**Hand-over after the visit to the aviation museum**

The museum wants a guide that leads school classes through its halls and talks about the aircraft. Sister museums would take it too, so plan on 20 a year. It is a child-height wheeled robot with a touchscreen in its chest, a head that turns and nods and has animated eyes, and two arms with hands for gesturing.

What they need:
- Middle of the touchscreen 700 to 900 mm above the floor; whole robot at most 1,350 mm high.
- At most 650 mm wide with the arms hanging. It turns on the spot between showcases.
- At most 36 kg, so that two people can lift it into a van.
- 0.6 m/s on level floors, ramps of 1:12, sills of 5 mm.
- Six hours on a charge, from a 24 V supply, drawing at most 350 W during a tour.
- Each hand holds a model or leaflet of 0.2 kg. Visitors will shake hands: allow 50 N at the knuckles.
- A 30 N push at screen height must not topple it. It must stop when it touches a leg, and before a stair.
- An attendant must be able to cut the power to wheels and arms while the robot keeps talking. Releasing that control must not restart any motion.
- The museum's position beacon (55 x 55 x 27 mm, with an upright aerial) must ride on top with a clear view all round.
- Dry indoor use, with children's hands everywhere.

Cost aim: 12,000 euros each, built and tested.

The maker is an instrument plant. It has no money for steel moulds, and one fitter with a helper builds each robot.

# The design

**What the tour asks of the machine**

I design grip and balance for 30 kg, or 294 N, and check the drive at the 36 kg limit. The robot comes to about 35 kg, which helps both. The other load cases are 0.2 kg in each hand, a 50 N handshake and a 30 N push at the screen. Six hours from a 24 V, 20 Ah pack (480 Wh) allows a mean draw of 80 W.

**1. Turning between showcases**

Two driven wheels sit on the middle axle, with a castor ahead and one behind. An axle 150 mm further aft would need a castor only in front, but the front edge would then sweep a circle of about 750 mm. With the axle in the middle, the base sweeps about 540 mm.

The 150 mm wheels turn at 90 rpm, which gives 0.71 m/s. At 36 kg a 1:12 ramp asks 29 N, or 1.1 N m a wheel. The 60 W motors with 30:1 gearheads are rated at 4 N m.

**2. Keeping the tyres down at the foot of a ramp**

With rigid castors, the driven wheels would hang in the air there. The rear castor's contact trails 183 mm behind the axle, so it must rise 183/12 = 15.3 mm. I put it on a sprung arm that rises 18.7 mm.

The spring presses the wheel down with about 67 N, and 90 N at the stop. If the weight lies over the axle, the tyres keep about 138 N on the level and 84 N at the stop. At a friction of 0.5, those 84 N give 42 N of grip against the 25 N that the ramp asks.

**3. Weight low, skin light**

The chassis is a 4 mm steel plate. Aluminium would save weight exactly where it steadies the robot. The battery stands low between the castors, and two steel blocks of 1 kg each nearly balance it behind the motors. Four acetal skids stand 18 mm off the floor at the corners.

Above, four 20 x 20 aluminium profiles, 624 mm long, carry a 6 mm shoulder beam. A load-bearing shell would need moulds. At an assumed 40,000 euros, one mould costs 2,000 euros a robot over a year's 20, a sixth of the cost aim. So the frame carries the load, and the skins are vacuum-formed from 5 mm ABS, which leaves about 3 mm.

**4. Seeing and feeling people**

The lidar looks out through a 25 mm gap between base and body. Behind a front window it would see only forward. Here it sees all round, except where four 12 mm posts and the harness behind it stand in the way.

The base cover floats on six rubber buffers and is itself the bumper. Four switches sense it, and lobes on the chassis stop it after 3.2 mm. Four floor sensors in the chassis look for steps, and two in the hem bowl look for them farther ahead. A depth camera and an ultrasonic pair watch ahead.

**5. Arms that hold themselves up**

The palm is 383 mm from the shoulder, so the payload asks 0.2 x 9.81 x 0.383 = 0.75 N m. An arm estimated at 1.3 kg, taken at half that length, adds 2.4 N m. A 3 N m servo direct on the shoulder would fall short of the 3.2 N m total. I gear it 2:1 by a toothed belt. This also frees the shaft's middle for the arm's cable.

| Axis | Needs, N m | Rated, N m |
|---|---|---|
| Shoulder pitch | 3.2 | 5.7 |
| Shoulder roll, 1 kg beyond it | 2.6 | 6, limited to 3 |
| Elbow, 0.6 kg beyond it | 1.3 | 3, the limit too |
| Head tilt, 1.4 kg at most 0.1 m off axis | 1.4 | 3 |
| Wrist, payload 20 mm off axis | 0.04 | 0.3 |

Head pan carries no weight. Its 2:1 gear pair sets the servo beside a hollow post.

Each shoulder shaft runs in two 6804 bearings, 28 mm apart. With the arm straight out sideways, 50 N at the hand acts 457 mm outside the outer bearing. That bearing then sees 50 x (457 + 28)/28 = 866 N, against a static rating of about 2.3 kN.

**6. Light hands**

Five 20 g servos in the hand would put 100 g at the end of the arm, half the payload. Instead, two servos in the cuff wind braided tendons, one for the thumb and one for four fingers. Springs open the digits. The tendons pass through the 5 mm bore of the wrist sleeve.

**7. Stopping without falling silent**

Two relays in series cut the wheels and the 12 V servo supply. Computer, screen and speakers hang on another converter. After the button is released, only a key restores the drive rail.

**Making 20 a year**

- Frame plates and brackets: laser-cut steel or aluminium, bent where needed. This takes no tooling.
- Base cover, hem bowl and two body shells: formed ABS, routed. The body shells lean in 3 degrees from the side seam so that they leave their tools.
- Shield, head, arms and hands: sintered nylon, mostly painted. The halves locate on one round spigot. The other sockets are slots, because the halves shrink unequally. Idler and wrist bearing seats are bored afterwards.
- Shafts, housings and metal gears: turned, with teeth hobbed. Bearing blocks: milled. Ballast: sawn from 40 x 30 flat bar.
- Bought: gearmotors, wheels, castors, 14 servos, pulleys, belts, bearings, battery, computer, screen, sensors, converters.

**Cables**

The base harness climbs through grommets behind the lidar. Head leads pass the neck post's 16 mm bore, and arm leads the shoulder shafts' 12 mm bore. At shoulder roll and elbow the lead hangs in a bow that pays out through a slot.

**Order of assembly**

1. Build the wheel drives on the bench. Bolt them to the chassis with skids, castors and switches.
2. Add battery bridge, drivers, ballast, posts, the deck with its lidar, and the base cover.
3. Set the waist plate, with uprights and hem bowl, on its four posts. Slide the slot nuts into the uprights from above, and screw on the side brackets.
4. Build the neck and pitch drives onto the beam, tension the belts, and fit the beam, then the saddle that backs the shells.
5. Fit chest plate, shield and electronics tray, then the shells and the rear door.
6. Mount the head, then the arms from the shoulder outward.
7. Push the battery up from below.

Wheels and battery come out from below. For motors, drivers and lidar, the torso must be unplugged and lifted off. That is the price of a one-piece base cover.

**Check against the brief**

- Screen 700 to 900 mm up: met, 811 mm.
- Height 1,350 mm: met, 1,222 mm to the aerial's tip, and about 1,231 mm when the head tilts back.
- Width 650 mm: met in the rest pose, about 565 mm over the cuffs with the elbows slightly bent. Straight elbows would take about 660 mm, so the controller keeps them bent while it drives.
- Turning on the spot: met by the layout; the whole robot sweeps about 570 mm over its cuffs.
- Mass 36 kg: about 35 kg estimated, of which 2 kg are ballast; to be weighed.
- 0.6 m/s: met, 0.71 m/s at 90 rpm of the wheels.
- 1:12 ramp: torque and castor travel suffice; grip to be tested.
- 5 mm sill: the front castor asks about 67 N, and the tyres grip with only 69 N at a friction of 0.5; to be tested. A centre of mass 1 mm ahead of the axle uses up these 2 N, so its place must be calculated first.
- 24 V: met. Six hours: to be tested against the 80 W mean.
- 350 W: to be tested. All servos stalled (310 W) with both wheel motors at rated power (120 W) would exceed it, so the controller keeps all servos together under 150 W, and both wheel motors together under 120 W, for their drivers would pass 240 W. With about 50 W for the electronics that makes 320 W.
- 0.2 kg a hand: the arm's joints carry it in gestures; the fingers' grip is to be tested. Rated servo torque is about two thirds of stall, so long holds with a raised arm are to be avoided until a heat test shows how long the servos bear them.
- 50 N handshake: missed as a load that the joints hold. Pitch gives way at 8.5/0.383 = 22 N, and roll and elbow sooner. The nylon at the forearm screws is estimated at 38 MPa against at least 42, a thin margin. Structure and back-driven gears are to be tested. The nylon there must be thickened, for repeated handshakes tire it. How and how much has to be worked out, for the servo carrier's ribs stand only 1 mm away. Holding 50 N would take 50 x 0.383 = 19 N m and pinch harder, so I ask the museum whether the arm may give way.
- 30 N push: to be tested. With the castor turned to its worst, the nearest line between wheel and castor is 108 mm from the middle, which gives 294 x 0.108/0.811 = 39 N. Without ballast, both arms held straight ahead could leave only (294 x 0.108 - 2 x 3.2)/0.811 = 31 N. The two steel blocks weigh 20 N and lie on average 0.19 m inside that line, which gives (294 x 0.108 + 20 x 0.19 - 2 x 3.2)/0.811 = 36 N. Toward the rear, where a push on the screen goes, the sprung arm yields from 67 x 0.183/0.811 = 15 N, and the robot leans about 6 degrees before the arm's stop or a skid catches it. That moves its weight back, so the push it then withstands is still to be worked out.
- Stop on touch: missed at the cuffs. About 25 N on the skirt should open a switch; to be tested. Braking from 0.71 m/s with 69 N of grip takes at least 30 x 0.71²/(2 x 69) = 0.11 m, so the controller slows the robot to 0.1 m/s once the lidar sees anything within 0.3 m ahead of the skirt. From there it brakes in about 2 mm. Backward it never drives faster than 0.1 m/s. The cuffs stand about (565 - 510)/2 = 28 mm out past the skirt, where no switch feels a leg. The controller must therefore also stop the wheels when the encoders of the arm servos show that a cuff is pushed aside. At what push it does so has to be worked out and tested before release.
- Stop at stairs: not shown yet; to be tested, also on dark and polished floors. The floor sensors in the chassis lead the front castor by 41 mm, enough only from about 0.3 m/s, and a map that slows the robot near steps fails if it loses its place. So the two in the hem bowl look past the skirt at the floor 250 mm ahead of that castor. Braking takes at least 110 mm, and the other 140 mm leave at most 0.2 s for sensor and controller. Braking also shifts weight from the tyres to the front castor, which lengthens it. By how much depends on the height of the centre of mass and must be computed; if time runs short, the top speed must come down toward 0.6 m/s. Backward, at 0.1 m/s, the 41 mm of the rear sensors leave 0.4 s.
- Stop control: met by the circuit. No joint has a brake, so the arms sink against their gearing, and on a ramp the shorted wheel motors let the robot creep. If tests show either to be too fast, brakes must be added.
- Beacon: met; it stands alone on the crown.
- Dry indoor use: met; the covers are not sealed against water.
- Children's hands: missed at shoulder and elbow, whose open gaps can still pinch with up to 140 N at the 3 N m limit. Flexible bellows must keep fingers out of both. Their folds and seats have to be worked out, and their drag on the servos is to be tested. Neither these bellows nor the thicker nylon at the forearm screws is in the model that follows yet, and each of them holds up its release.
- 12,000 euros: not costed; parts and the hours of fitter and helper must be added up before release. Formed skins, sintered parts without tooling, flat sheet and one servo type for six joints serve it.

design.py (build123d, millimetres) builds the pieces and their assembly, and ends with product, the parts list, where each made piece names the folder of its shop programs. Part 1 of 5:

FILE: design.py
"""Museum guide robot: a two-wheeled base, a bell body with a touchscreen, a pan and tilt head and two tendon-handed arms.

The robot faces -y; its own left is +x. Handed pieces are drawn for the left side and mirrored.
"""

import math
from functools import cache

from build123d import *


# ---------------------------------------------------------------- skin
BASE_ROWS = ((5, 256, -217, 227, 2.6, 2.8), (25, 255, -216, 226, 2.6, 2.8), (90, 249, -211, 221, 2.6, 2.8), (140, 240, -203, 213, 2.5, 2.7),
             (157, 234, -198, 208, 2.5, 2.7), (167, 221, -187, 197, 2.5, 2.7), (188, 180, -152, 162, 2.4, 2.6), (199, 150, -126, 136, 2.4, 2.6),
             (200, 135, -112, 122, 2.4, 2.6))
HEM_ROWS = ((225, 150, -118, 135, 2.5, 3), (227, 166, -130, 149, 2.5, 3), (242, 196, -151, 172, 2.5, 3.2), (267, 217, -166, 186, 2.5, 3.4),
            (300, 229, -175, 193, 2.5, 3.5), (335, 232, -178, 196, 2.5, 3.5), (400, 236, -181, 199, 2.6, 3.5))
BODY_ROWS = ((315, 236, -182, 199, 2.5, 3.5), (335, 235, -181, 198, 2.5, 3.5), (355, 227, -181, 196, 2.8, 3.6), (380, 204, -179, 192, 3.5, 3.8),
             (411, 185, -173, 186, 4.5, 4), (450, 178, -165, 179, 5.2, 4), (500, 174, -154, 171, 5.8, 4), (620, 165, -131, 152, 7, 4),
             (750, 155, -109, 130, 8.5, 4), (840, 148, -96, 112, 9, 3.6), (873, 141, -91, 96, 9, 3.2), (894, 125, -88, 78, 8, 2.8),
             (905, 96, -84, 55, 7, 2.4), (910, 54, -66, 35, 4, 2.1), (911.5, 18, -18, 16, 2, 2))
# The head's rows run from the nape to the face: distance forward, half width, below and above its middle, fullness below and above
HEAD_ROWS = ((-105, 22, -22, 18, 2.2, 2.2), (-100, 52, -48, 38, 2.3, 2.3), (-80, 87, -80, 65, 2.4, 2.5), (-45, 113, -107, 87, 2.5, 2.7),
             (0, 123, -117, 95, 2.6, 2.8), (28, 122, -115, 95, 2.7, 2.9), (50, 118, -107, 94, 2.7, 3), (66, 112, -89, 91, 2.9, 3.1),
             (82, 104, -79, 89, 3.1, 3.2), (88, 98, -73, 86, 3.2, 3.3))
# Limb rows, below the link's joint: height, inner, outer, front, back, fullness in front and behind
UPPER_ROWS = ((-125, -24, 36, -27, 27, 5, 5), (-88, -23, 35, -28, 28, 5, 5), (-70, -24, 35, -28.5, 28.5, 5, 5), (-48, -34, 35, -29, 29, 5, 5),
              (-35, -35, 35, -29, 29, 5, 5), (30, -35, 35, -29, 29, 5, 5))
FORE_ROWS = ((-104, -34.5, 34.5, -30, 30, 3, 3), (-84, -34, 34.5, -30, 30, 3, 3), (-60, -24, 34.5, -29, 29, 3.8, 3.8), (-38, -19, 35, -28, 28, 4.6, 4.6),
             (-24, -23, 35, -27.5, 27.5, 5, 5), (-8, -30, 35, -27, 27, 5, 5), (30, -31, 35, -27, 27, 5, 5))
CUFF_ROWS = ((-190, -25, 25, -23.5, 23.5, 2.6, 2.6), (-182, -31, 31, -28.5, 28.5, 2.7, 2.7), (-165, -35, 35.5, -32, 32, 2.9, 2.9),
             (-124, -36, 39, -34, 34, 3, 3), (-110, -39, 39, -34, 34, 3, 3), (-94, -38.5, 38.5, -34, 34, 3, 3), (-80, -37, 37, -32.5, 32.5, 3, 3))
WRIST_ROWS = ((-214, -13.5, 13.5, -21, 21, 3, 3), (-205, -15, 15, -21, 21, 2.7, 2.7), (-191, -21.5, 21.5, -21.5, 21.5, 2, 2))
PALM_ROWS = ((-265, -5.5, 11.5, -33.5, 33.5, 6, 6), (-256, -8.5, 13, -35, 35, 5, 5), (-242, -12.5, 13, -34, 34, 4, 4), (-228, -13, 13, -29, 29, 3.5, 3.5),
             (-214, -13, 13, -21, 21, 3, 3))
SHELL_WALL = 3  # what forming leaves of 5 mm sheet
BODY_DRAFT, CROWN_Z, SEAM = 3, (840, 900), 0.5  # each body shell leans in from the side seam and stops short of it
SKIRT_Z, BASE_TOP, WAIST_HOLE = 25, 200, 190
HEM_FLOOR, HEM_Z, HEM_RISE, HEM_FLAT, HEM_RAMP, HEM_ROUND = 225, 335, 42, 128, 184, 30  # the hem line rises in front
LINER = (SHELL_WALL + 0.3, SHELL_WALL + 3.3)  # how deep under the body's skin the lips, tabs and saddle lie that back the shells
LIP_HALF, LIP_REACH, LIP_SCREW = 80, 14, (16, 369)  # the hem's lips; turn from the middle and height of the two screws under the hem line
PASS_HOLE = 48  # in the body, round the neck and shoulder flanges
PRINT_WALL, CUFF_WALL = 2.5, 2.2
SPIGOT, SPIGOT_SOCKET, JOIN_GRIP = (6, 1.5), (6.4, 1.9), 4  # diameter and length, round the screws that join two sintered halves; what their heads clamp
HEAD_FLOAT, ARM_FLOAT = 1, 0.6  # how far the slots of these joins are drawn out, for the halves shrink unequally

# ---------------------------------------------------------------- drive base, all
CHASSIS_Z, CHASSIS_T, CHASSIS_SIZE = 28, 4, (460, 410, 170)  # width, depth, corner radius
CHASSIS_BREAK = 0.3  # the cut edges that a hand can reach are broken by this much
DECK_Z, DECK_T, DECK_SIZE = 173, 4, (300, 260, 70)
CHASSIS_TOP, DECK_TOP = CHASSIS_Z + CHASSIS_T, DECK_Z + DECK_T
WHEEL_D, WHEEL_W, TRACK, WHEEL_PCD = 150, 32, 380, 36
BRACKET_X, BRACKET_T, GEARHEAD_PCD = 122, 5, 58  # the gearhead's face; the bracket keeps its pilot clear of the axle's tail
BRACKET_FEET = ((143, -50), (143, 50), (156, -32), (156, 32))
CASTOR_Y, CASTOR_H, CASTOR_D, CASTOR_TRAIL, CASTOR_HOLES, CASTOR_WELL = 160, 70, 50, 23, 48, 108
CASTOR_POSTS = tuple((x, y) for x in (-62, 62) for y in (-22, 22))
SWING_Y, SWING_Z, SWING_HALF, SWING_T, SWING_PIN, SWING_ENDS = 58, 87, 38, 3, 8, (46, 194)  # the rear castor's trailing arm and its pivot
GUIDE_Y, GUIDE_D, STEM_D, GUIDE_TOP, GUIDE_TAP = 92, 18, 10, 111, 19  # its spring guide
SWING_RANGE = (0, 8.3)  # lifts the wheel by 18.7; the foot of a 1:12 ramp asks 15.3, a sill of 13 under the front castor 17.4
CASTOR_SPRING = dict(wire=3.2, outer=26, active_coils=5.5, free_length=53, fitted_length=GUIDE_TOP - CASTOR_H - SWING_T)  # 67 to 90 N at the wheel
SKIDS, SKID_D, SKID_H, SKID_GRIP = tuple((x, y) for x in (-150, 150) for y in (-155, 155)), 30, 10, 4
CORNERS = {"front left": (1, -1), "front right": (-1, -1), "rear left": (1, 1), "rear right": (-1, 1)}
CLIFF_AT, CLIFF_HOLES, CLIFF_WINDOW, CLIFF_FOOT = (95, 178), 28, 10, 2.5  # the floor sensors
STEP_AT, STEP_SEAT = (20, 242), 12  # those in the hem bowl: turn from the middle and height; how deep under the skin they sit
BUMP_TURN, BUMP_STROKE, BUMP_LOBE, BUFFER_D = 40, 3.2, 90, 15  # the bump switches, the cover's travel to the chassis and its buffers
# The V3 lever microswitch
V3_L = 27.8  # body length
V3_H = 15.9  # body height
V3_T = 10.3  # body thickness
V3_HOLE = 3.1  # mounting holes
V3_HX = 22.2  # holes' distance along the body
V3_HY = 10.3  # holes' distance across the body
V3_PLUNGER = 6.3  # plunger's place along the body, from its middle
V3_FREE = 10.75  # plunger's top above the body's middle, free
V3_TAB = 4.8  # width of the push-on terminals
V3_TAB_T = 0.5  # terminals' thickness
V3_TAB_L = 8  # terminals' length
V3_HINGE = -11.5  # lever's hinge along the body, from its middle
V3_TILT = 6.89  # lever's slope when free
V3_LEVER = 26  # lever's length from its hinge to its tip or to the roller's axis
V3_ROLLER = 0  # roller's diameter, 0 for a plain lever
V3_PIVOT, V3_SWING, V3_HOLES = (V3_HINGE, V3_H / 2 + 0.25), 6.8, tuple((s * V3_HX / 2, -s * V3_HY / 2) for s in (-1, 1))
BATTERY_SIZE, BATTERY_Y, BATTERY_BAY, STRAP_Y, STRAP_X, TONGUE_X = (236, 50, 132), -69, (239, 56.5), -78, 141, 129
BATTERY_PAD, PAD_SQUEEZED = (180, 20, 6), 4
BALLAST_AT, BALLAST_SIZE, BALLAST_PITCH = (78, 103), (40, 110, 30), 70  # behind the motors
DRIVER_AT, DRIVER_HOLES = (154, 108), ((-25, -22), (25, 22))
POWER_BOARD, CONTROL_BOARD, BOARD_T, BOARD_EDGE, BOARD_RISE = (170, 88), (140, 110), 1.6, 5, 10
POWER_HOLES = (*((x, s * (POWER_BOARD[1] / 2 - BOARD_EDGE)) for x in (-80, -26, 24, 80) for s in (-1, 1)), (-80, 0), (80, 0))
CONTROL_HOLES = (*((a * (CONTROL_BOARD[0] / 2 - BOARD_EDGE), b * (CONTROL_BOARD[1] / 2 - BOARD_EDGE)) for a in (-1, 1) for b in (-1, 0, 1)), (0, -42), (0, 50))
POWER_PLUGS = {"battery": (-74, 20), "charger": (-66, -37), "switch": (-51, -37), "logic": (-39, -37), "stop": (-12, -37), "reset": (2, -37), "sense": (40, -37),
               "servos": (66, 10), "right driver": (64, 22), "left driver": (64, 32)}
CONTROL_PLUGS = {"servo supply": (0, -20), "left arm": (-48, -43), "neck": (-23, -43), "shoulders": (23, -43), "right arm": (48, -43),
                 "sense": (-12, 0), "eyes": (12, 0), "sonar": (44, 0), "logic supply": (-51, 5), "fan": (53, 9), "left driver": (-53, 18), "right driver": (53, 18),
                 "rear left": (-53, 28), "rear right": (53, 28), "front left": (-53, 38), "front right": (53, 38), "computer": (-12, 44)}
DECK_POSTS = tuple((x, y) for x in (-110, 110) for y in (-110, 110))
WAIST_POSTS = tuple((x, y) for x in (-55, 55) for y in (-55, 55))
COVER_PCD, LIDAR_PCD, HARNESS_Y, HARNESS_HOLE, HARNESS_BORE = 212, 88, 64, 40, 34  # every plug of the base passes the bore
HEM_SCREWS = tuple((x, y) for x in (-105, 105) for y in (-30, 30))

WAIST_Z, WAIST_T, WAIST_SIZE = HEM_FLOOR + SHELL_WALL, 4, (240, 180, 30)
BEAM_Z, BEAM_T, BEAM_SIZE = 856, 6, (270, 130)
UPRIGHT_X, UPRIGHT_Y, PROFILE, UPRIGHT_TAP = 80, 55, 20, 15  # 20 x 20 profile with slot 6
UPRIGHTS = tuple((x, y) for x in (-UPRIGHT_X, UPRIGHT_X) for y in (-UPRIGHT_Y, UPRIGHT_Y))
UPRIGHT_LENGTH = BEAM_Z - WAIST_Z - WAIST_T
SHELL_LEVELS, SHELL_SCREW_Y, SHELL_PAD = {"Lower": 470, "Upper": 650}, 18, 3
CHEST_T, CHEST_SCREWS = 2, tuple((x, z) for z in (585, 780) for x in (-UPRIGHT_X, UPRIGHT_X))
SHIELD_SCREWS = tuple((s * x, z) for x, z in ((28, 553), (101, 690), (55, 878)) for s in (-1, 1))
TRAY_SPAN, TRAY_WAY = (334, 776), (96, 18, 7)
TRAY_T, TRAY_WAYS, TRAY_SCREWS = 4, (452, 712), tuple((x, z) for z in (480, 700) for x in (-UPRIGHT_X, UPRIGHT_X))
COMPUTER_Z, COMPUTER_HOLES, CONTROL_Z, POWER_Z = 640, (116, 70), 526, 392
MODULES = {"USB hub": (-31, 590), "Logic converter": (31, 590), "Amplifier": (31, 505)}
MODULE_HOLES, MODULE_FOOT, MODULE_H = 66, 4.5, 24
CONVERTER_Z, CONVERTER_SIZE, CONVERTER_HOLES = 388, (74, 100, 32), (64, 90)  # the servo converter
COMPUTER_PORTS = {"supply": -36, "hub": 36, "camera": 0, "screen": 18, "control": -18}
HUB_PORTS = {name: (x, y) for names, x in ((("touch", "beacon", "amplifier", "supply"), -13), (("computer", "microphone", "spare", "lidar"), 13))
             for name, y in zip(names, (18, 6, -6, -18))}
DOOR_SIZE, DOOR_AT, DOOR_LEAN, DOOR_T = (180, 370, 25), (0, 153, 620), 9.4, 3
DOOR_POSTS = tuple((s * x, z, length) for x, z, length in ((60, 450, 100), (30, 763, 50)) for s in (-1, 1))  # the upper pair backs the stop button
STOP_AT, SWITCH_AT, RESET_AT, SOCKET_AT, FAN_AT, FAN_HOLES = (0, 145), (55, 145), (-55, 145), (0, -163), (0, -100), 50  # on the door
STACK, LIP, BEARING_W = 35, 3, 7  # two bearings and their spacer, behind a lip
BEARINGS = {"6804": (20, 32, 7), "6805": (25, 37, 7), "6802": (15, 24, 5), "608": (8, 22, 7), "MR126": (6, 12, 4)}
IDLER_SEAT = BEARINGS["MR126"][1] + 0.03  # for retaining compound
CIRCLIPS = {8: (7.6, 0.8, 3.2), 20: (19, 1.2, 4), 25: (23.9, 1.2, 4.4)}  # DIN 471: groove, thickness, lug
FLANGE_D, FLANGE_PCD, COLLAR_PCD, NECK_PCD = 44, 32, 36, 62
PITCH_X, BLOCK_HALF, BLOCK_LOW, PLATE_T, PITCH_T = 97, 22, 57, 3, 4  # the bearing block's inner face and its size
RETAINER_T = 2  # thin, so that the shaft pulley's stop pin passes over the retainer's screws
CLAMP_XS, CLAMP_Y, TAKE_UP = (-38, -50), 11, (3.5, 1.5)  # the pitch plate's screws, and its travel toward and away from the shaft
CLAMP_SCREWS = tuple((x, s * CLAMP_Y) for x in CLAMP_XS for s in (-1, 1))
BRIDGE_POSTS, BRIDGE_POST_L = ((0, -25), (0, 25), (-24, -21), (-24, 21)), 25  # about the horn pulley
KEY, KEY_SEAT, KEY_WAY = (16, 6, 4), 2.5, 1.6  # DIN 6885-3, the low key for hollow shafts: its depth in shaft and hub
STOP_PIN, STOP_SEAT, PITCH_STOP_R, PAN_STOP_R, PAN_STOP_TURN = (5, 16), 4.98, 24, 22, 77  # they meet 3 or 4 degrees beyond each range
BLOCK_SCREWS = tuple((x, y) for x in (-17, 17) for y in (-16, 16))
BLOCK_BOLTS, BLOCK_DOWELS, DOWEL_SEAT = ((-13, 10), (13, 28)), ((13, 10), (-13, 28)), 2.98
DOWEL_SLIP, DOWEL_SLOT = 3.03, 4  # in the beam, one dowel of each block slips into a hole and the other into a slot of that length
BELT_PITCH, BELT_TEETH, BELT_W, BELT_Z, PULLEY_TEETH = 5, 60, 15, -18, (40, 20)  # HTD 5M
HORN_HUB_D, HORN_RECESS, HORN_PLAY = 25, 1.5, 0.05  # the hubs of small pulley and pan pinion, and the recess that centres each on its horn: depth, play
PAN_TEETH, PAN_GEAR_Z, PAN_FACE, PAN_HUB = (56, 28), 834, 8, 12  # module 1
SADDLE_SCREWS, SADDLE_FOOT = ((-85, 0), (85, 0)), 5
PAN_POSTS, PAN_POST_L = ((-46, 32), (-46, 54), (28, 52)), 25
# Bus servos: width, case beyond and behind the axis, half depth, horn face, horn diameter, square of its screws, their size, rows and half pitch of the case screws
SERVOS = {"joint": dict(width=29, nose=11.5, tail=35.5, half=17, face=20, horn=22, square=12, screw=2.5, rows=(-14, -32), across=11),
          "roll": dict(width=34, nose=14, tail=40, half=20, face=24, horn=26, square=14, screw=3, rows=(-18, -36), across=13)}
JOINT, ROLL = SERVOS["joint"], SERVOS["roll"]
MICRO_EARS, MICRO_EAR_T, MICRO_SPLINE, MICRO_SEAT = (8.5, -19.5), 2, 4.4, 15.5  # micro servo

# ---------------------------------------------------------------- shield
SHIELD_EDGE = ((0, 904), (58, 902), (100, 896), (116, 885), (123, 862), (124, 820), (122, 740), (114, 647), (98, 579), (68, 526), (34, 506), (0, 501))
SCOOP_FLOOR = ((116, 740), (108, 646), (88, 585), (54, 549), (27, 538), (0, 535))
SCOOP_MOUTH = ((128, 740), (119, 646), (102, 578), (68, 527), (33, 508), (0, 504))
SHIELD_PROUD, SHIELD_GAP, PANEL_Y, MOUTH_Y, PANEL_T = 3, 1, -118, -160, 3
SCREEN_AT, SCREEN_LEAN, PICTURE, BEZEL, SCREEN_SUNK = (0, -103.5, 811), 8.3, (155, 89), (178, 116), 7
SCREEN_SIZE, SCREEN_HOLES, SCREEN_SEAT = (165, 100, 8), (178, 80), 9  # a 7-inch module's outline
STRIP_SIZE, STRIP_DROP, STRIP_T, STRIP_HOLES, STRIP_PITCH = (144, 25, 6), 73, 1.5, (19, 3), (7.1, 6.6)
SPEAKER_X, SPEAKER_HOLES, SPEAKER_SEAT = 36, 32, 9
HATCH_SIZE, HATCH_Z, HATCH_GAP, HATCH_PIVOT, NOTCH_R = (116, 58, 8), {"Upper": 664, "Lower": 598}, 1, 6, 12
HATCH_SWING, HATCH_PIN = {"Upper": 98, "Lower": 95}, 138
SONAR_PITCH, SONAR_D, SONAR_HOLES = 27, 16, 56
WELL_Z, WELL_SIZE, SONAR_WAY = 631, (144, 147, 16), (-35, 590, 20)  # the closed well behind the hatches, and the hole that passes the sonar's plug
SHIELD_TABS, TAB_SPAN = (750, 850), (116, 121, 132)  # behind the front shell's edge: their heights; root, edge and end

# ---------------------------------------------------------------- neck and head
NECK_Z, NECK_D, BALL_R, TILT_Z = 912, 68, 46, 975  # the ball and the tilt axis inside the head
HEAD_Z, SURROUND_Y, WINDOW_Y, WINDOW_Z, WINDOW_SIZE, WINDOW_T, MASK_T = 1050, -66, -80, 1059, (88, 71), 2, 1
FACE_PLATE_Y, FACE_PLATE_T, CHEEK_T = -56, 3, 3
FACE_LUGS, HEAD_BOSSES = (1014, 1094), tuple((x, HEAD_Z + z) for x in (-108, 108) for z in (-35, 28))
FACE_SCREW_X, SIDE_SCREW = 92, (96, -72)
CHEEK_SCREWS = ((39, 1011), (39, 1029))
EYES_Z, EYES_SIZE, EYES_HOLES = 1054, (160, 80), (125, 56)
EYE_X, EYE_RING, PUPIL_AT, PUPIL_D, LED_PITCH = 40, (54, 78), (35, 0), 20, 5
CAMERA_Z, CAMERA_SIZE, CAMERA_HOLES = 1114, (90, 25), 45
SHELF_Z, SHELF_Y, SHELF_SIZE, BEACON_SIZE = 1146, -37, (70, 70, 10), (55, 55, 27)
MIC_AT, MIC_SIZE, MIC_HOLES, MIC_PITCH = (0, 20, 1131), (42, 12, 12), 54, 10  # under the crown, behind the shelf
PAN_RANGE, TILT_RANGE = 60, (-25, 20)  # forward is positive

# ---------------------------------------------------------------- arms and hands
SHOULDER_X, SHOULDER_Z, SHOULDER_R, SHOULDER_HALF, SHOULDER_ROOT, LID_Y = 203, 820, 30, 23, -49, -17
LID_SCREWS = ((-44, -19.5), (-44, 19.5))
UPPER_ARM, FORK_Z, ELBOW_R, ELBOW_ROOM, TONGUE_R = 117, -33, 26.5, 28.5, 25
ROLL_WAY, ELBOW_WAY = (26, 9), (16, 10)  # the slots under the forks of upper arm and forearm, through which the bus lead slides
UPPER_SCREWS, FORE_SCREWS = ((26, -80), (-20, -43)), ((25, -46), (-10, -52))
UPPER_WEB = 3  # between the upper arm's screw bosses and its walls
CAP_BOX, CAP_HALF, CAP_WALL, CAP_SCREW = (-33, 41, -45, 26), 32, 2.6, (10, -39.5)  # inner, outer, bottom, top
CUFF_TOP, CUFF_FLOOR, FORE_END, CUFF_SCREW_Y = -88, -186, -98, 17.5
CUFF_PANEL, CUFF_PANEL_Z = (30, 44, 4), -143  # the sunk panel on its inner side
CARRIER_Y, CARRIER_SCREWS = 13, tuple((x, z) for x in (-12, 12) for z in (-74, -93))
CARRIER_RIB, WRIST_SEAT_D = (17, 20, 23), BEARINGS["6802"][1] + 0.03  # inner face, outer face and top of its ribs; for retaining compound
CARRIER_HALF, CARRIER_EDGE = 26, -6  # its half width, and the edge of the flanges that make it a channel
CARRIER_SEAT_Y, CARRIER_PAD = 10, (-103, -70)  # the pad under its screws' heads: its face and its ends
FORE_RIB_W, FORE_RIB_STEP = 8, 20.5  # the forearm's ribs that take these screws, and the face of the one behind the converter
HAND_BOARD_AT, HAND_BOARD, HAND_HOLES, HAND_SOCKETS = (13, 19, -60), (30, 15, 8), 25, (-6, 0, 6)  # the hand's converter, in the forearm
SPOOLS, SPOOL_D = {"thumb": (-8, -110), "fingers": (8, -128)}, 12
WRIST_TEETH, WRIST_SERVO_Z, WRIST_GEAR_Z, WRIST_FACE, WRIST_BEARING_Z = (22, 18), -158, -174.5, 5.5, -183  # module 1
WRIST_SCREWS, SLEEVE_END, SLEEVE_BORE, TENON, TENDON_WAY = ((12.2, -197), (14, -208)), -202, 5, (14, 22, 10), 8
KNUCKLE_AT, FINGER_YS, FINGER_SET = (3, -266), (-26.4, -8.8, 8.8, 26.4), -16  # four fingers, one behind another
THUMB_AT, THUMB_SET = (-4, -44, -240), 100
LINK_L, TIP_L, DIGIT_R, DIGIT_W, FORK_W, FORK_ROOT, PIN_D, TENDON_OFF = 32, 40, 9.5, 16.6, 9.4, 6.2, 2, -6.3
EYE_R, TENDON_GUIDE = 5, 10  # a link's eye, and how far from its pin the tendon enters it
FINGER_PIN, KNUCKLE_PIN, TENDON_D = 16, 70, 0.6
PIN_PLAY, PIN_SIZING = 0.2, 0.05  # of a link's eye on its pin; and what the drill takes out of each sintered pin hole
COIL_R, COIL_WIRE, COIL_W, COIL_LEG = 1.75, 0.5, 4.75, 12  # the knuckles' torsion springs: 8 N mm straight, 17 curled
PITCH_RANGE, ROLL_RANGE, ELBOW_RANGE, WRIST_RANGE, CURL_RANGE = (-30, 120), 70, 100, 80, 80
# Curling shortens the tendon's span across each of a digit's two knuckles; the spool winds that in
CURLED_GUIDE = Vector(TENDON_GUIDE, TENDON_OFF).rotate(Axis.Z, -CURL_RANGE)
TENDON_STROKE = 2 * (FORK_ROOT + TENDON_GUIDE - (CURLED_GUIDE - Vector(-FORK_ROOT, TENDON_OFF)).length)
SPOOL_TURN = round(math.degrees(2 * TENDON_STROKE / (SPOOL_D + TENDON_D)))
SIDES = {"left": 1, "right": -1}
ROLL_POSE, ELBOW_POSE, THUMB_POSE, FINGER_POSE = {1: 15.5, -1: 17.5}, {1: 12, -1: 14}, {1: 24, -1: 12}, 24

# ---------------------------------------------------------------- fasteners
CAP_HEADS = {2: (3.8, 1.5), 2.5: (4.5, 2), 3: (5.5, 2.5), 4: (7, 3), 5: (8.5, 4), 6: (10, 5)}  # ISO 4762: head, key
PAN_HEADS = {2.2: (4.2, 1.8), 2.9: (5.5, 2.4)}  # head, height
CLEAR = {2: 2.3, 2.2: 2.5, 2.5: 2.9, 2.9: 3.3, 3: 3.4, 4: 4.5, 5: 5.5, 6: 6.6}
PILOT = {2.2: 1.7, 2.9: 2.3}
THREAD_PITCH = {2: 0.4, 2.5: 0.45, 3: 0.5, 4: 0.7, 5: 0.8, 6: 1}
CLINCH = {3: (4.2, 6.3, 1.5), 6: (8.7, 11, 4)}  # self-clinching nuts: shank, body, height
SUNK_HEAD = 6.72  # ISO 10642 M3
SCREWS = {  # those in wheels, hubs, horns, castors and posts go in with medium threadlocker
    "Gearhead screw": "ISO4762 M5x20", "Axle screw": "ISO4762 M4x10", "Wheel screw": "ISO4762 M5x14", "Bracket screw": "ISO4762 M6x18", "Castor screw": "ISO4762 M6x10",
    "Castor post screw": "ISO4762 M6x12", "Pivot screw": "ISO4762 M6x16", "Guide screw": "ISO4762 M6x12", "Cup screw": "ISO4762 M5x20",
    "Skid screw": "ISO4762 M4x10", "Battery screw": "ISO7380 M4x8", "Driver screw": "ISO4762 M4x10", "Board screw": "ISO4762 M3x6",
    "Deck screw": "ISO4762 M6x12", "Lidar screw": "ISO4762 M3x6", "Cover screw": "ISO7380 M4x8", "Waist screw": "ISO4762 M6x12",
    "Hem screw": "ISO7380 M4x8", "Upright screw": "ISO4762 M5x16", "Block screw": "ISO4762 M5x16", "Retainer screw": "ISO7380 M4x8",
    "Servo screw": "ISO4762 M2.5x8", "Horn screw": "ISO4762 M2.5x8", "Hub screw": "ISO4762 M4x10", "Pinion screw": "ISO4762 M2.5x12",
    "Neck screw": "ISO4762 M5x12", "Pan plate screw": "ISO4762 M4x10", "Slot screw": "ISO7380 M4x6", "Tray screw": "ISO7380 M4x8",
    "Module screw": "ISO4762 M3x8", "Shell screw": "ISO10642 M3x10", "Door screw": "ISO7380 M4x10", "Flange screw": "ISO4762 M3x10",
    "Face screw": "ISO4762 M3x8", "Cheek screw": "ISO4762 M2.5x6", "Roll servo screw": "ISO7380 M3x8", "Roll horn screw": "ISO7380 M3x8", "Spline screw": "ISO4762 M2x6",
    "Sensor screw": "ISO4762 M3x6", "Switch screw": "ISO4762 M3x14", "Clamp screw": "ISO4762 M5x14", "Stub screw": "ISO4762 M5x10", "Bridge screw": "ISO4762 M4x10",
    "Saddle screw": "ISO4762 M4x10", "Lip screw": "TAPPING 2.9x9.5",
    "Shield screw": "TAPPING 2.9x13", "Panel screw": "TAPPING 2.9x9.5", "Fan screw": "TAPPING 2.9x22", "Head screw": "TAPPING 2.9x13",
    "Arm screw": "TAPPING 2.9x13", "Carrier screw": "TAPPING 2.9x16", "Small screw": "TAPPING 2.2x9.5", "Ear screw": "TAPPING 2.2x6.5"}

ON_FLOOR = (Align.CENTER, Align.CENTER, Align.MIN)
CUT, KEEP = Mode.SUBTRACT, Mode.INTERSECT
UP, DOWN, AHEAD, BEHIND = (0, 0, 1), (0, 0, -1), (0, -1, 0), (0, 1, 0)


# ================================================================ ways of drawing


def blend(rows, count):
    """Rows at even steps, on curves that pass through the given ones and never overshoot them."""
    steps = [math.hypot(b[0] - a[0], max(abs(v - u) for u, v in zip(a[1:5], b[1:5]))) for a, b in zip(rows, rows[1:])]
    rates = [[(v - u) / h for u, v in zip(a, b)] for a, b, h in zip(rows, rows[1:], steps)]
    slopes = [rates[0], *([2 * p * q / (p + q) if p * q > 0 else 0 for p, q in zip(a, b)] for a, b in zip(rates, rates[1:])), rates[-1]]
    out = []
    for i in range(count):
        s, k = i * sum(steps) / (count - 1), 0
        while k < len(steps) - 1 and s > steps[k]:
            s, k = s - steps[k], k + 1
        t, h = s / steps[k], steps[k]
        out.append([(1 + 2 * t) * (1 - t) ** 2 * a + t * (1 - t) ** 2 * h * p + t * t * (3 - 2 * t) * b + t * t * (t - 1) * h * q
                    for a, b, p, q in zip(rows[k], rows[k + 1], slopes[k], slopes[k + 1])])
    return out


def rim(row, turn, draft=0.0):
    """The point of a row's outline at a turn (degrees from the back). Both halves lean in from y = 0 by the draft, and over the crown they fall away."""
    z, left, right, front, back, n_front, n_back = row
    u, v = -math.sin(math.radians(turn)), math.cos(math.radians(turn))
    n, depth = (n_back, back) if v > 0 else (n_front, -front)
    reach = (abs(u) ** n + abs(v) ** n) ** (-1 / n)
    y = depth * v * reach
    lean, crown = abs(y) * math.tan(math.radians(draft)), min(max((z - CROWN_Z[0]) / (CROWN_Z[1] - CROWN_Z[0]), 0), 1)
    return Vector((left + right) / 2 + ((right - left) / 2 - lean) * u * reach, y, z - 0.7 * lean * crown)


@cache
def hull(rows, inset=0.0, draft=0.0, count=16, around=32):
    """A smooth solid through rows (z, left, right, front, back, fullness in front, fullness behind); 2 is an ellipse, 8 nearly square.
    With inset: the surface that lies so far inside it."""
    grid = [[rim(row, 360 * j / around, draft) for j in range(around)] for row in blend(rows, count)]
    wires = []
    for i, ring in enumerate(grid):
        below, above = grid[max(i - 1, 0)], grid[min(i + 1, count - 1)]
        points = [p - (ring[(j + 1) % around] - ring[j - 1]).cross(above[j] - below[j]).normalized() * inset for j, p in enumerate(ring)]
        if i in (0, count - 1):
            points = [Vector(p.X, p.Y, min(q.Z for q in ring) + (inset if i == 0 else -inset)) for p in points]
        wires.append(Wire([Edge.make_spline(points, periodic=True, parameters=list(range(around + 1)))]))
    return Solid.make_loft(wires)


def row_at(rows, z):
    fine = blend(both_sides(rows), 400)
    a, b = next((a, b) for a, b in zip(fine, fine[1:]) if b[0] > z)
    return [u + (v - u) * (z - a[0]) / (b[0] - a[0]) for u, v in zip(a, b)]


def on_skin(rows, z, turn, upright=False):
    """A place on a skin, at a height and a turn from the back: z points out of it, and x runs level."""
    low, here, high = (row_at(rows, z + rise) for rise in (-2, 0, 2))
    along = rim(here, turn + 1) - rim(here, turn - 1)
    return facing(rim(here, turn), along.cross(Vector(UP) if upright else rim(high, turn) - rim(low, turn)), along)


def both_sides(rows):
    """Rows of a body that is the same to left and right."""
    return tuple((z, -half, half, *rest) for z, half, *rest in rows)


def base_skin(inset=0):
    return hull(both_sides(BASE_ROWS), inset, count=26)


def hem_skin(inset=0):
    return hull(both_sides(HEM_ROWS), inset, count=20)


def body_skin(inset=0):
    return hull(both_sides(BODY_ROWS), inset, BODY_DRAFT, 40, 48)


def head_skin(inset=0):
    return Pos(0, 0, HEAD_Z - TILT_Z) * Rot(90, 0, 0) * hull(both_sides(HEAD_ROWS), inset, count=22)


def facing(point, way, x=None):
    """A place whose z points the given way. A screw's place lies under its head and points out of the work."""
    return Plane(point, x_dir=x, z_dir=way).location


def square(side, z=0):
    return [Pos(x * side / 2, y * side / 2, z) for x in (-1, 1) for y in (-1, 1)]


def corners(width, height, z=0):
    return [Pos(x * width / 2, y * height / 2, z) for x in (-1, 1) for y in (-1, 1)]


def circle_of(pcd, z=0, count=4, start=45):
    return [Rot(0, 0, start + 360 * k / count) * Pos(pcd / 2, 0, z) for k in range(count)]


def flipped(places):
    return [place * Rot(180, 0, 0) for place in places]


def boss(places, d, low, high, mode=Mode.ADD):
    """A cylinder at each place, from low to high along its z."""
    with Locations(*[place * Pos(0, 0, low) for place in places]):
        Cylinder(d / 2, high - low, align=ON_FLOOR, mode=mode)


def hole(places, d, low, high):
    boss(places, d, low, high, CUT)


def slot(places, length, width, low, high):
    """A hole at each place, drawn out along its x."""
    for place in places:
        with BuildSketch(Plane(place).offset(low)) as outline:
            SlotOverall(length, width)
        extrude(outline.sketch, amount=high - low, mode=CUT)


def aimed(place, target):
    """The same place, with its x toward another."""
    return facing(place.position, Plane(place).z_dir, target.position - place.position)


def lead_in(places, d, size=0.5):
    """A chamfer at the mouth of the bore that lies below each place."""
    with Locations(*[place * Pos(0, 0, -size) for place in places]):
        Cone(d / 2, d / 2 + size, size, align=ON_FLOOR, mode=CUT)


def block(xs, ys, zs, mode=Mode.ADD, at=Location()):
    with Locations(at * Pos(sum(xs) / 2, sum(ys) / 2, sum(zs) / 2)):
        Box(abs(xs[1] - xs[0]), abs(ys[1] - ys[0]), abs(zs[1] - zs[0]), mode=mode)


def slab(at, width, height, radius, low, high, mode=Mode.ADD):
    """A rounded rectangle about a place, from low to high along its z."""
    with BuildSketch(Plane(at).offset(low)) as outline:
        RectangleRounded(width, height, radius)
    extrude(outline.sketch, amount=high - low, mode=mode)


def turned(outside, inside=()):
    """Revolves a profile of (diameter, z) about z; both lists rise in z."""
    bore = [(d / 2, z) for d, z in inside[::-1]] or [(0, outside[-1][1]), (0, outside[0][1])]
    with BuildSketch(Plane.XZ) as profile:
        Polygon(*[(d / 2, z) for d, z in outside], *bore, align=None)
    revolve(profile.sketch, Axis.Z)


def barrel(d, low, high, edge=0.5):
    """A diameter between two chamfered ends; a negative edge gives the mouths of a bore."""
    return [(d - 2 * edge, low), (d, low + abs(edge)), (d, high - abs(edge)), (d - 2 * edge, high)]


def bent(points, thickness, radius):
    """The section of a bent sheet: one face runs through the points, and the metal lies to its left."""
    points = [Vector(p) for p in points]
    lefts = [Vector(0, 0, 1).cross(b - a).normalized() for a, b in zip(points, points[1:])]
    other = [p + (a + b) * (thickness / (1 + a.dot(b))) for p, a, b in zip(points, [lefts[0], *lefts], [*lefts, lefts[-1]])]
    with BuildSketch() as section:
        Polygon(*points, *other[::-1], align=None)
        for k in range(1, len(points) - 1):
            inward = lefts[k - 1].cross(lefts[k]).Z > 0
            for corner, outer in ((points[k], inward), (other[k], not inward)):
                fillet(section.vertices().sort_by_distance(corner)[0], radius + thickness * outer)
    return section.sketch


def oval(half_width, half_height, fullness):
    row = (0, -half_width, half_width, -half_height, half_height, fullness, fullness)
    return Face(Wire([Edge.make_spline([rim(row, turn) for turn in range(0, 360, 15)], periodic=True)]))


def spur(teeth, backlash):
    """An involute spur gear of module 1 and 20 degrees, with a tooth on +x."""
    pitch, tip, root = teeth / 2, teeth / 2 + 1, teeth / 2 - 1.25
    base = pitch * math.cos(math.radians(20))
    involute = lambda r: math.sqrt(max(r * r / base / base - 1, 0)) - math.acos(min(base / r, 1))
    half = lambda r: (math.pi / 2 - backlash) / teeth + involute(pitch) - involute(r)
    spot = lambda r, angle: (r * math.cos(angle), r * math.sin(angle))
    radii, step = (root, pitch, tip), 2 * math.pi / teeth
    edges = []
    for k in range(teeth):
        edges += [Edge.make_three_point_arc(*[spot(r, k * step - half(r)) for r in radii]),
                  Edge.make_line(spot(tip, k * step - half(tip)), spot(tip, k * step + half(tip))),
                  Edge.make_three_point_arc(*[spot(r, k * step + half(r)) for r in radii[::-1]]),
                  Edge.make_line(spot(root, k * step + half(root)), spot(root, (k + 1) * step - half(root)))]
    return Face(Wire(edges))


def mirrored(part):
    with BuildPart() as other:
        add(part.mirror(Plane.YZ))
    return other.part


HERE = [Location()]


# ================================================================ drive base

def castor_well(end):
    return Pos(0, end * CASTOR_Y)


PIVOT_FEET = [Pos(x, SWING_Y) for x in (-18, 18)]
CLIFFS = {name: Pos(x * CLIFF_AT[0], y * CLIFF_AT[1]) for name, (x, y) in CORNERS.items()}
CLIFF_FEET = [Pos(x * CLIFF_HOLES / 2, 0) for x in (-1, 1)]
# Where each bump switch's lever faces the inside of the skirt, with y pointing out; and the switch itself, turned so that the lever's tip leads
BUMPS = {name: Pos(0, 0, -CHASSIS_TOP - 5) * on_skin(BASE_ROWS, CHASSIS_TOP + 5, x * (y * (90 - BUMP_TURN) - 90), True) * Rot(-90, 0, 180) * Pos(0, -SHELL_WALL)
         for name, (x, y) in CORNERS.items()}
BUMP_SWITCH = Rot(0, 0, 8) * Pos(-14.3, -12.9)
BUMP_FEET = [place * BUMP_SWITCH * Pos(x, y) for place in BUMPS.values() for x, y in V3_HOLES]
DRIVER_FEET = [Pos(s * DRIVER_AT[0] + x, DRIVER_AT[1] + y) for s in (1, -1) for x, y in DRIVER_HOLES]
STRAP_FEET, TONGUE_SCREWS = ([Pos(s * x, STRAP_Y) for s in (1, -1)] for x in (STRAP_X, TONGUE_X))
BALLAST_FEET = [Pos(s * BALLAST_AT[0], BALLAST_AT[1] + end * BALLAST_PITCH / 2) for s in (1, -1) for end in (-1, 1)]


def make_chassis_plate():
    """Carries the wheel drives, castors, battery and deck."""
    with BuildPart() as plate:
        with BuildSketch():
            RectangleRounded(*CHASSIS_SIZE)
            with Locations(*[place * Pos(0, -BUMP_STROKE - BUMP_LOBE) for place in BUMPS.values()]):
                Circle(BUMP_LOBE)  # these stop the cover before it crushes a switch
            with Locations(*[(s * (TRACK / 2 + 28), 0) for s in (-1, 1)]):
                RectangleRounded(100, WHEEL_D + 6, 8, mode=CUT)  # wheel arches, through which a wheel comes off from below
            with Locations(*[castor_well(end) * Pos(0, end * CASTOR_WELL / 2) for end in (-1, 1)]):
                SlotOverall(2 * CASTOR_WELL, CASTOR_WELL, rotation=90, mode=CUT)  # open to the edge, for the rear wheel moves aft as it rises
            with Locations((0, BATTERY_Y)):
                RectangleRounded(*BATTERY_BAY, 2, mode=CUT)  # the pack goes in from below
        extrude(amount=CHASSIS_T)
        through = [Pos(x, y) for x, y in DECK_POSTS] + [castor_well(-1) * Pos(x, y) for x, y in CASTOR_POSTS] + [Pos(0, GUIDE_Y)]
        bolted = [Pos(s * x, y) for s in (-1, 1) for x, y in BRACKET_FEET] + PIVOT_FEET + BALLAST_FEET
        hole(through + bolted, CLEAR[6], 0, CHASSIS_T)
        hole(STRAP_FEET + TONGUE_SCREWS + DRIVER_FEET + [Pos(x, y) for x, y in SKIDS], 4, 0, CHASSIS_T)
        hole(CLIFFS.values(), CLIFF_WINDOW, 0, CHASSIS_T)
        hole(BUMP_FEET + [place * p for place in CLIFFS.values() for p in CLIFF_FEET], 3, 0, CHASSIS_T)
    return plate.part


def make_motor_bracket():
    """The gearhead bolts to its inner face and the bearing housing to its outer, where it also holds the bearings in."""
    axis = facing((BRACKET_X, 0, WHEEL_D / 2 - CHASSIS_TOP), (1, 0, 0), UP)
    half = [(60, 0), (60, 20), (44, 45), (44, 84)]
    with BuildPart() as bracket:
        extrude(Plane.XZ * bent([(BRACKET_X, 84), (BRACKET_X, 0), (166, 0)], BRACKET_T, BRACKET_T), amount=60, both=True)
        with BuildSketch(Plane.YZ):  # it narrows above its foot, where the castor's pin is drawn out past it
            Polygon(*half, *[(-y, z) for y, z in half[::-1]], align=None)
        extrude(amount=200, mode=KEEP)
        hole([axis], 29.4, 0, BRACKET_T)
        hole([axis * p for p in circle_of(GEARHEAD_PCD)], CLEAR[5], 0, BRACKET_T)
        hole([Pos(x, y) for x, y in BRACKET_FEET], CLEAR[6], 0, BRACKET_T)
    return bracket.part


def housing_profile(bearing, flange, edge=0.5):
    seat = BEARINGS[bearing][1]
    top = STACK + LIP
    return ([(flange - 2 * edge, 0), (flange, edge), (flange, 5.5), (flange - 1, 6), (seat + 10, 6), (seat + 10, top - 1), (seat + 8, top)],
            [(seat + 1, 0), (seat, 0.5), (seat, STACK), (seat - 4, STACK), (seat - 4, top)])


WHEEL_HOUSING_EDGE = 2  # this chamfer clears the motor bracket's bend
WHEEL_HOUSING, NECK_HOUSING = housing_profile("6804", 70, WHEEL_HOUSING_EDGE), housing_profile("6805", 74)  # H7 seats for 6804 and 6805 bearings


def make_wheel_housing():
    with BuildPart() as housing:
        turned(*WHEEL_HOUSING)
        hole(circle_of(GEARHEAD_PCD), CLEAR[5], 0, 6)
    return housing.part


def ring_profile(outer, inner, length):
    return barrel(outer, 0, length, 0.3), barrel(inner, 0, length, -0.3)


SPACER, NECK_SPACER = ring_profile(31.9, 28, STACK - 2 * BEARING_W), ring_profile(36.9, 33, STACK - 2 * BEARING_W)


def make_bearing_spacer():
    """Stands between the outer rings of two 6804 bearings."""
    with BuildPart() as spacer:
        turned(*SPACER)
    return spacer.part


def shaft_profile(d, tail, flange, seat, pilot, bore):
    """A k5 journal from its circlip groove at z = 0 to a shoulder, with a slip-fit tail and a flange with a pilot. flange: diameter, thickness."""
    back, end = seat - flange[1], seat + 2
    return ([(d - 1.04, -tail), (d - 0.04, 0.5 - tail), (d - 0.04, -0.6), (d + 0.01, -0.5), (d + 0.01, STACK), (d + 3.5, STACK), (d + 3.5, back),
             (flange[0] - 1, back), (flange[0], back + 0.5), (flange[0], seat - 0.5), (flange[0] - 1, seat), (pilot, seat), (pilot, end - 0.5), (pilot - 1, end)],
            barrel(bore, -tail, end, -0.5))


def circlip_groove(d):
    """Diameter, start and end of the DIN 471 groove that ends at z = 0."""
    return CIRCLIPS[d][0], -CIRCLIPS[d][1] - 0.1, 0


def groove(bottom, low, high):
    with BuildSketch(Plane.XY.offset(low)) as ring:
        Circle(bottom / 2 + 3)
        Circle(bottom / 2, mode=CUT)
    extrude(ring.sketch, amount=high - low, mode=CUT)


WHEEL_SEAT = (TRACK - WHEEL_W) / 2 - BRACKET_X - BRACKET_T
GEARHEAD_SHAFT, AXLE_FLOAT = 28, 1  # the washer on the shaft's end stands clear of the axle, which only its bearings locate
AXLE_WASHER_Z = GEARHEAD_SHAFT - BRACKET_T
AXLE = shaft_profile(20, 2.8, (48, 6), WHEEL_SEAT, 19.95, 10)
AXLE_KEYWAY, AXLE_RELIEF = (3, 6.4), (14, AXLE_WASHER_Z - AXLE_FLOAT)  # DIN 6885 for a 10 shaft; diameter and start of the room behind it


def make_wheel_axle():
    """Keyed over the gearhead's shaft; the wheel bolts to its flange."""
    with BuildPart() as axle:
        turned(*AXLE)
        groove(*circlip_groove(20))
        hole(HERE, *AXLE_RELIEF, WHEEL_SEAT + 2)
        block((0, AXLE_KEYWAY[1]), (-AXLE_KEYWAY[0] / 2, AXLE_KEYWAY[0] / 2), (-3, AXLE_RELIEF[1]), CUT)
        hole(circle_of(WHEEL_PCD, WHEEL_SEAT), 5, -6, 0)
    return axle.part


POSTS = {"Deck post": (16, DECK_Z - CHASSIS_TOP), "Waist post": (12, WAIST_Z - DECK_TOP), "Castor post": (12, CASTOR_H - CHASSIS_TOP)}
POST_TAP = 12


def post(name):
    """A faced pillar with M6 in each end."""
    d, length = POSTS[name]
    with BuildPart() as pillar:
        turned(barrel(d, 0, length))
        hole(HERE, 6, 0, POST_TAP)
        hole(HERE, 6, length - POST_TAP, length)
    return pillar.part


def make_deck_post():
    return post("Deck post")


def make_waist_post():
    return post("Waist post")


def make_castor_post():
    return post("Castor post")


def make_castor_plate():
    """Lifts the front castor into its well."""
    with BuildPart() as plate:
        slab(Location(), 144, 66, 8, 0, CHASSIS_T)
        hole([Pos(x, y) for x, y in CASTOR_POSTS], CLEAR[6], 0, CHASSIS_T)
        hole(square(CASTOR_HOLES), CLINCH[6][0], 0, CHASSIS_T)
    return plate.part


def channel(half, height, thickness):
    """A U across y, open upward, standing on z = 0."""
    return Plane.YZ * bent([(-half, height), (-half, 0), (half, 0), (half, height)], thickness, thickness)


def make_castor_arm():
    """The rear castor trails on this sprung arm, so that the drive wheels keep their grip on sills and ramps. Its x runs aft from the pivot."""
    with BuildPart() as arm:
        extrude(Pos(SWING_ENDS[0] - SWING_Y, 0) * channel(SWING_HALF, SWING_Z + 12 - CASTOR_H, SWING_T), amount=SWING_ENDS[1] - SWING_ENDS[0], dir=(1, 0, 0))
        hole([facing((0, 0, SWING_Z - CASTOR_H), BEHIND)], SWING_PIN, -50, 50)
        hole([Pos(CASTOR_Y - SWING_Y, 0) * p for p in square(CASTOR_HOLES)], CLINCH[6][0], 0, SWING_T)
        with BuildSketch():
            with Locations((GUIDE_Y - SWING_Y - 1, 0)):
                SlotOverall(STEM_D + 5, STEM_D + 1)
        extrude(amount=SWING_T, mode=CUT)
    return arm.part


SWING = Pos(0, SWING_Y) * Rot(0, 0, 90)
PIVOT_HALF = SWING_HALF + 0.5 + SWING_T


def make_castor_pivot():
    with BuildPart() as pivot:
        extrude(channel(PIVOT_HALF, SWING_Z + 12 - CHASSIS_TOP, SWING_T), amount=17, both=True)
        hole([facing((0, 0, SWING_Z - CHASSIS_TOP), BEHIND)], SWING_PIN, -50, 50)
        hole([SWING.inverse() * p for p in PIVOT_FEET], CLEAR[6], 0, SWING_T)
    return pivot.part


PIN_GRIP = 2 * PIVOT_HALF + 0.4
GUIDE_L = GUIDE_TOP - CHASSIS_TOP
SPRING_GUIDE = [(GUIDE_D - 1, 0), (GUIDE_D, 0.5), (GUIDE_D, CASTOR_H - CHASSIS_TOP), (STEM_D - 0.05, CASTOR_H - CHASSIS_TOP), (STEM_D - 0.05, GUIDE_L - 0.5), (STEM_D - 1.05, GUIDE_L)]
# The arm meets the rear edge of the cup's sleeve at the end of its range
CUP_L = round(GUIDE_TOP - SWING_Z - (GUIDE_Y + GUIDE_D / 2 - 0.5 - SWING_Y) * math.tan(math.radians(SWING_RANGE[1]))
              + (SWING_Z - CASTOR_H - SWING_T) / math.cos(math.radians(SWING_RANGE[1])), 1)
SPRING_CUP = ([(GUIDE_D - 1, -CUP_L), (GUIDE_D, 0.5 - CUP_L), (GUIDE_D, 0), (28, 0), (28, 2.5), (27, 3)],
              [(STEM_D + 0.2, -CUP_L), (STEM_D + 0.2, 0), (CLEAR[5], 0), (CLEAR[5], 3)])


def make_spring_guide():
    """The spring holds the castor arm on its shoulder."""
    with BuildPart() as guide:
        turned(SPRING_GUIDE)
        hole(HERE, 6, 0, POST_TAP)
        hole(HERE, 5, GUIDE_L - GUIDE_TAP, GUIDE_L)
    return guide.part


def make_spring_cup():
    """Seats the spring, which its long screw draws down to the preload; its sleeve stops the arm's rise."""
    with BuildPart() as cup:
        turned(*SPRING_CUP)
    return cup.part


def make_castor_spring():
    with BuildPart() as spring:
        boss(HERE, CASTOR_SPRING["outer"], 0, CASTOR_SPRING["fitted_length"])
        hole(HERE, CASTOR_SPRING["outer"] - 2 * CASTOR_SPRING["wire"], 0, CASTOR_SPRING["fitted_length"])
    return spring.part


SKID = ([(SKID_D - 6, 0), (SKID_D, 3), (SKID_D, SKID_H)], [(13, 0), (13, SKID_H - SKID_GRIP), (CLEAR[4], SKID_H - SKID_GRIP), (CLEAR[4], SKID_H)])


def make_skid():
    """Meets the floor before the robot can tip."""
    with BuildPart() as skid:
        turned(*SKID)
    return skid.part


def make_ballast_block():
    """Flat bar, sawn and tapped. The pair balances the battery and steadies the robot when its arms point ahead."""
    with BuildPart() as ballast:
        Box(*BALLAST_SIZE, align=ON_FLOOR)
        chamfer(ballast.edges(), 1)
        hole([Pos(0, end * BALLAST_PITCH / 2) for end in (-1, 1)], 6, 0, POST_TAP)
    return ballast.part


def make_battery_tray():
    """Screwed under the chassis by its two tongues, it comes out with the pack; its lips keep the pack off the bay's edges."""
    with BuildPart() as tray:
        extrude(channel(BATTERY_SIZE[1] / 2 + 2.5, 18, 2), amount=100, both=True)
        block((-TONGUE_X - 7, TONGUE_X + 7), (STRAP_Y - BATTERY_Y - 11, STRAP_Y - BATTERY_Y + 11), (0, 2))
        hole([Pos(0, -BATTERY_Y) * p for p in TONGUE_SCREWS], CLEAR[4], 0, 2)
    return tray.part


STRAP_H = BATTERY_SIZE[2] + PAD_SQUEEZED - CHASSIS_T

def make_battery_strap():
    """The tray presses the pack up against the foam under this bridge."""
    side, top, foot = BATTERY_SIZE[0] / 2 + 1, STRAP_H, STRAP_X + 8
    with BuildPart() as strap:
        extrude(Plane.XZ * bent([(-foot, 0), (-side, 0), (-side, top), (side, top), (side, 0), (foot, 0)], 2, 2), amount=11, both=True)
        hole([Pos(0, -STRAP_Y) * p for p in STRAP_FEET + TONGUE_SCREWS], CLEAR[4], 0, 2)
    return strap.part


def board(size, holes):
    with BuildPart() as bare:
        slab(Location(), *size, 3, 0, BOARD_T)
        hole([Pos(x, y) for x, y in holes], 3.2, 0, BOARD_T)
    return bare.part


def make_power_board():
    """Fuses, the stop relays with their latch, and the terminals of the 24 V rails."""
    return board(POWER_BOARD, POWER_HOLES)


def make_deck():
    """Carries the lidar, the base cover and the waist posts."""
    with BuildPart() as deck:
        slab(Location(), *DECK_SIZE, 0, DECK_T)
        hole([Pos(x, y) for x, y in DECK_POSTS + WAIST_POSTS], CLEAR[6], 0, DECK_T)
        hole(circle_of(COVER_PCD, 0, 6, 0), 4, 0, DECK_T)
        hole(circle_of(LIDAR_PCD), 3, 0, DECK_T)
        hole([Pos(0, HARNESS_Y)], HARNESS_HOLE, 0, DECK_T)
    return deck.part


def make_base_cover():
    """Floats on six rubber buffers: it is the bumper, and a push of about 25 N on its skirt opens a switch."""
    with BuildPart() as cover:
        add(base_skin())
        add(base_skin(SHELL_WALL), mode=CUT)
        split(bisect_by=Plane.XY.offset(SKIRT_Z))
        hole([Pos(0, 0, BASE_TOP)], WAIST_HOLE, -10, 10)
        hole(circle_of(COVER_PCD, BASE_TOP, 6, 0), CLEAR[4], -10, 10)
    return cover.part


def hem_line(lift):
    """Seen from the front: what lies below the raised part of the hem line."""
    low, top, reach = HEM_Z + lift, HEM_Z + HEM_RISE + lift, HEM_RAMP + 30
    with BuildSketch(Plane.XZ) as notch:
        Polygon((-reach, low - 30), (reach, low - 30), (reach, low), (HEM_RAMP, low), (HEM_FLAT, top), (-HEM_FLAT, top), (-HEM_RAMP, low), (-reach, low), align=None)
        fillet(notch.vertices().filter_by(lambda v: abs(v.X) < reach - 1), HEM_ROUND)
    return notch.sketch


HEM_PASSES = [Pos(x, y) for x, y in WAIST_POSTS + UPRIGHTS]
LIP_SCREWS = [on_skin(HEM_ROWS, LIP_SCREW[1], 180 + s * LIP_SCREW[0]) for s in (-1, 1)]
STEP_LOOKS = {s: on_skin(HEM_ROWS, STEP_AT[1], 180 + s * STEP_AT[0]) for s in (1, -1)}  # square to the skin here, the sensors look down past the skirt


def make_hem_bowl():
    """The grey bowl under the body; its rim follows the hem line."""
    with BuildPart() as trim:
        block((-300, 300), (-300, 300), (HEM_FLOOR - 5, HEM_Z - SEAM))
        extrude(hem_line(-SEAM), amount=300, dir=AHEAD)
    with BuildPart() as bowl:
        add(hem_skin())
        add(hem_skin(SHELL_WALL), mode=CUT)
        add(trim.part, mode=KEEP)
        hole(HEM_PASSES, 14, HEM_FLOOR - 1, WAIST_Z + 1)
        hole([Pos(x, y) for x, y in HEM_SCREWS], CLEAR[4], HEM_FLOOR - 1, WAIST_Z + 1)
        hole([Pos(0, HARNESS_Y)], HARNESS_HOLE + 12, HEM_FLOOR - 1, WAIST_Z + 1)
        hole(LIP_SCREWS, CLEAR[2.9], -SHELL_WALL - 1, 1)
        hole(STEP_LOOKS.values(), CLIFF_WINDOW, -SHELL_WALL - 1, 1)
    return bowl.part


def hem_lip(xs, ys, z):
    """Fixed inside the bowl's rim, it stands up behind the body shell's lower edge and keeps the two in line"""
    with BuildPart() as upper:
        block(xs, ys, (z - SEAM, z + LIP_REACH))
        add(body_skin(LINER[0]), mode=KEEP)
    with BuildPart() as lip:
        block(xs, ys, (z - LIP_REACH - 2, z - SEAM))
        add(hem_skin(SHELL_WALL + 0.05), mode=KEEP)
        add(upper.part)
    return lip.part


def make_front_lip():
    with BuildPart() as lip:
        add(hem_lip((-LIP_HALF, LIP_HALF), (-200, -166), HEM_Z + HEM_RISE))
        hole(LIP_SCREWS, PILOT[2.9], -15, 0)
    return lip.part


def make_back_lip():
    return hem_lip((-LIP_HALF, LIP_HALF), (187, 220), HEM_Z)


def make_left_lip():
    """It also laps the side seam."""
    return hem_lip((222, 250), (-25, 25), HEM_Z)


def make_right_lip():
    return mirrored(make_left_lip())


def make_left_step_seat():
    """Bonded inside the bowl's front, it holds a floor sensor that looks ahead of the skirt."""
    with BuildPart() as seat:
        block((-19, 19), (-8, 8), (-STEP_SEAT, 0), at=STEP_LOOKS[1])
        add(hem_skin(SHELL_WALL + 0.05), mode=KEEP)
        hole([STEP_LOOKS[1]], CLIFF_WINDOW, -STEP_SEAT, 0)
        hole([STEP_LOOKS[1] * p for p in CLIFF_FEET], PILOT[2.9], -STEP_SEAT, 7.5 - STEP_SEAT)
    return seat.part


def make_right_step_seat():
    return mirrored(make_left_step_seat())


# ================================================================ torso frame and its joints

def make_waist_plate():
    with BuildPart() as plate:
        slab(Location(), *WAIST_SIZE, 0, WAIST_T)
        hole([Pos(x, y) for x, y in WAIST_POSTS], CLEAR[6], 0, WAIST_T)
        hole([Pos(x, y) for x, y in UPRIGHTS], CLEAR[5], 0, WAIST_T)
        hole([Pos(x, y) for x, y in HEM_SCREWS], 4, 0, WAIST_T)
        hole([Pos(0, HARNESS_Y)], HARNESS_HOLE, 0, WAIST_T)
    return plate.part


PROFILE_SIDE = ((10, -9.3), (10, -3.1), (8.2, -3.1), (8.2, -5.5), (6.6, -5.5), (3.9, -2.8), (3.9, 2.8), (6.6, 5.5), (8.2, 5.5), (8.2, 3.1), (10, 3.1), (10, 9.3))
PROFILE_OUTLINE, PROFILE_CORE = [(x * c - y * s, x * s + y * c) for c, s in ((1, 0), (0, 1), (-1, 0), (0, -1)) for x, y in PROFILE_SIDE], 4.2


def make_upright():
    """Aluminium profile 20 x 20, slot 6, with M5 in each end."""
    with BuildPart() as upright:
        with BuildSketch():
            Polygon(*PROFILE_OUTLINE, align=None)
            Circle(PROFILE_CORE / 2, mode=CUT)
        extrude(amount=UPRIGHT_LENGTH)
        hole(HERE, 5, 0, UPRIGHT_TAP)
        hole(HERE, 5, UPRIGHT_LENGTH - UPRIGHT_TAP, UPRIGHT_LENGTH)
    return upright.part


def pitch_unit(s):
    """The place of a shoulder's bearing block: z runs outward along the shaft, x up."""
    return facing((s * PITCH_X, 0, SHOULDER_Z), (s, 0, 0), UP)


BLOCK_HIGH = BEAM_Z - SHOULDER_Z


def on_block(spots):
    return [facing((BLOCK_HIGH, y, z), (1, 0, 0), UP) for y, z in spots]


PAN_STOPS = [Rot(0, 0, s * PAN_STOP_TURN) * Pos(0, -PAN_STOP_R) for s in (-1, 1)]
PITCH_STOPS = [Pos(s * PITCH_STOP_R, 0) for s in (-1, 1)]
PITCH_STOP_Z = BELT_Z + 9  # their ends lie just clear of the shaft pulley


def under_beam(spots):
    return [Pos(0, 0, -BEAM_Z) * pitch_unit(s) * p for s in (1, -1) for p in on_block(spots)]


DOWEL_HOLES = under_beam(BLOCK_DOWELS[:1])
DOWEL_SLOTS = [aimed(far, near) for far, near in zip(under_beam(BLOCK_DOWELS[1:]), DOWEL_HOLES)]
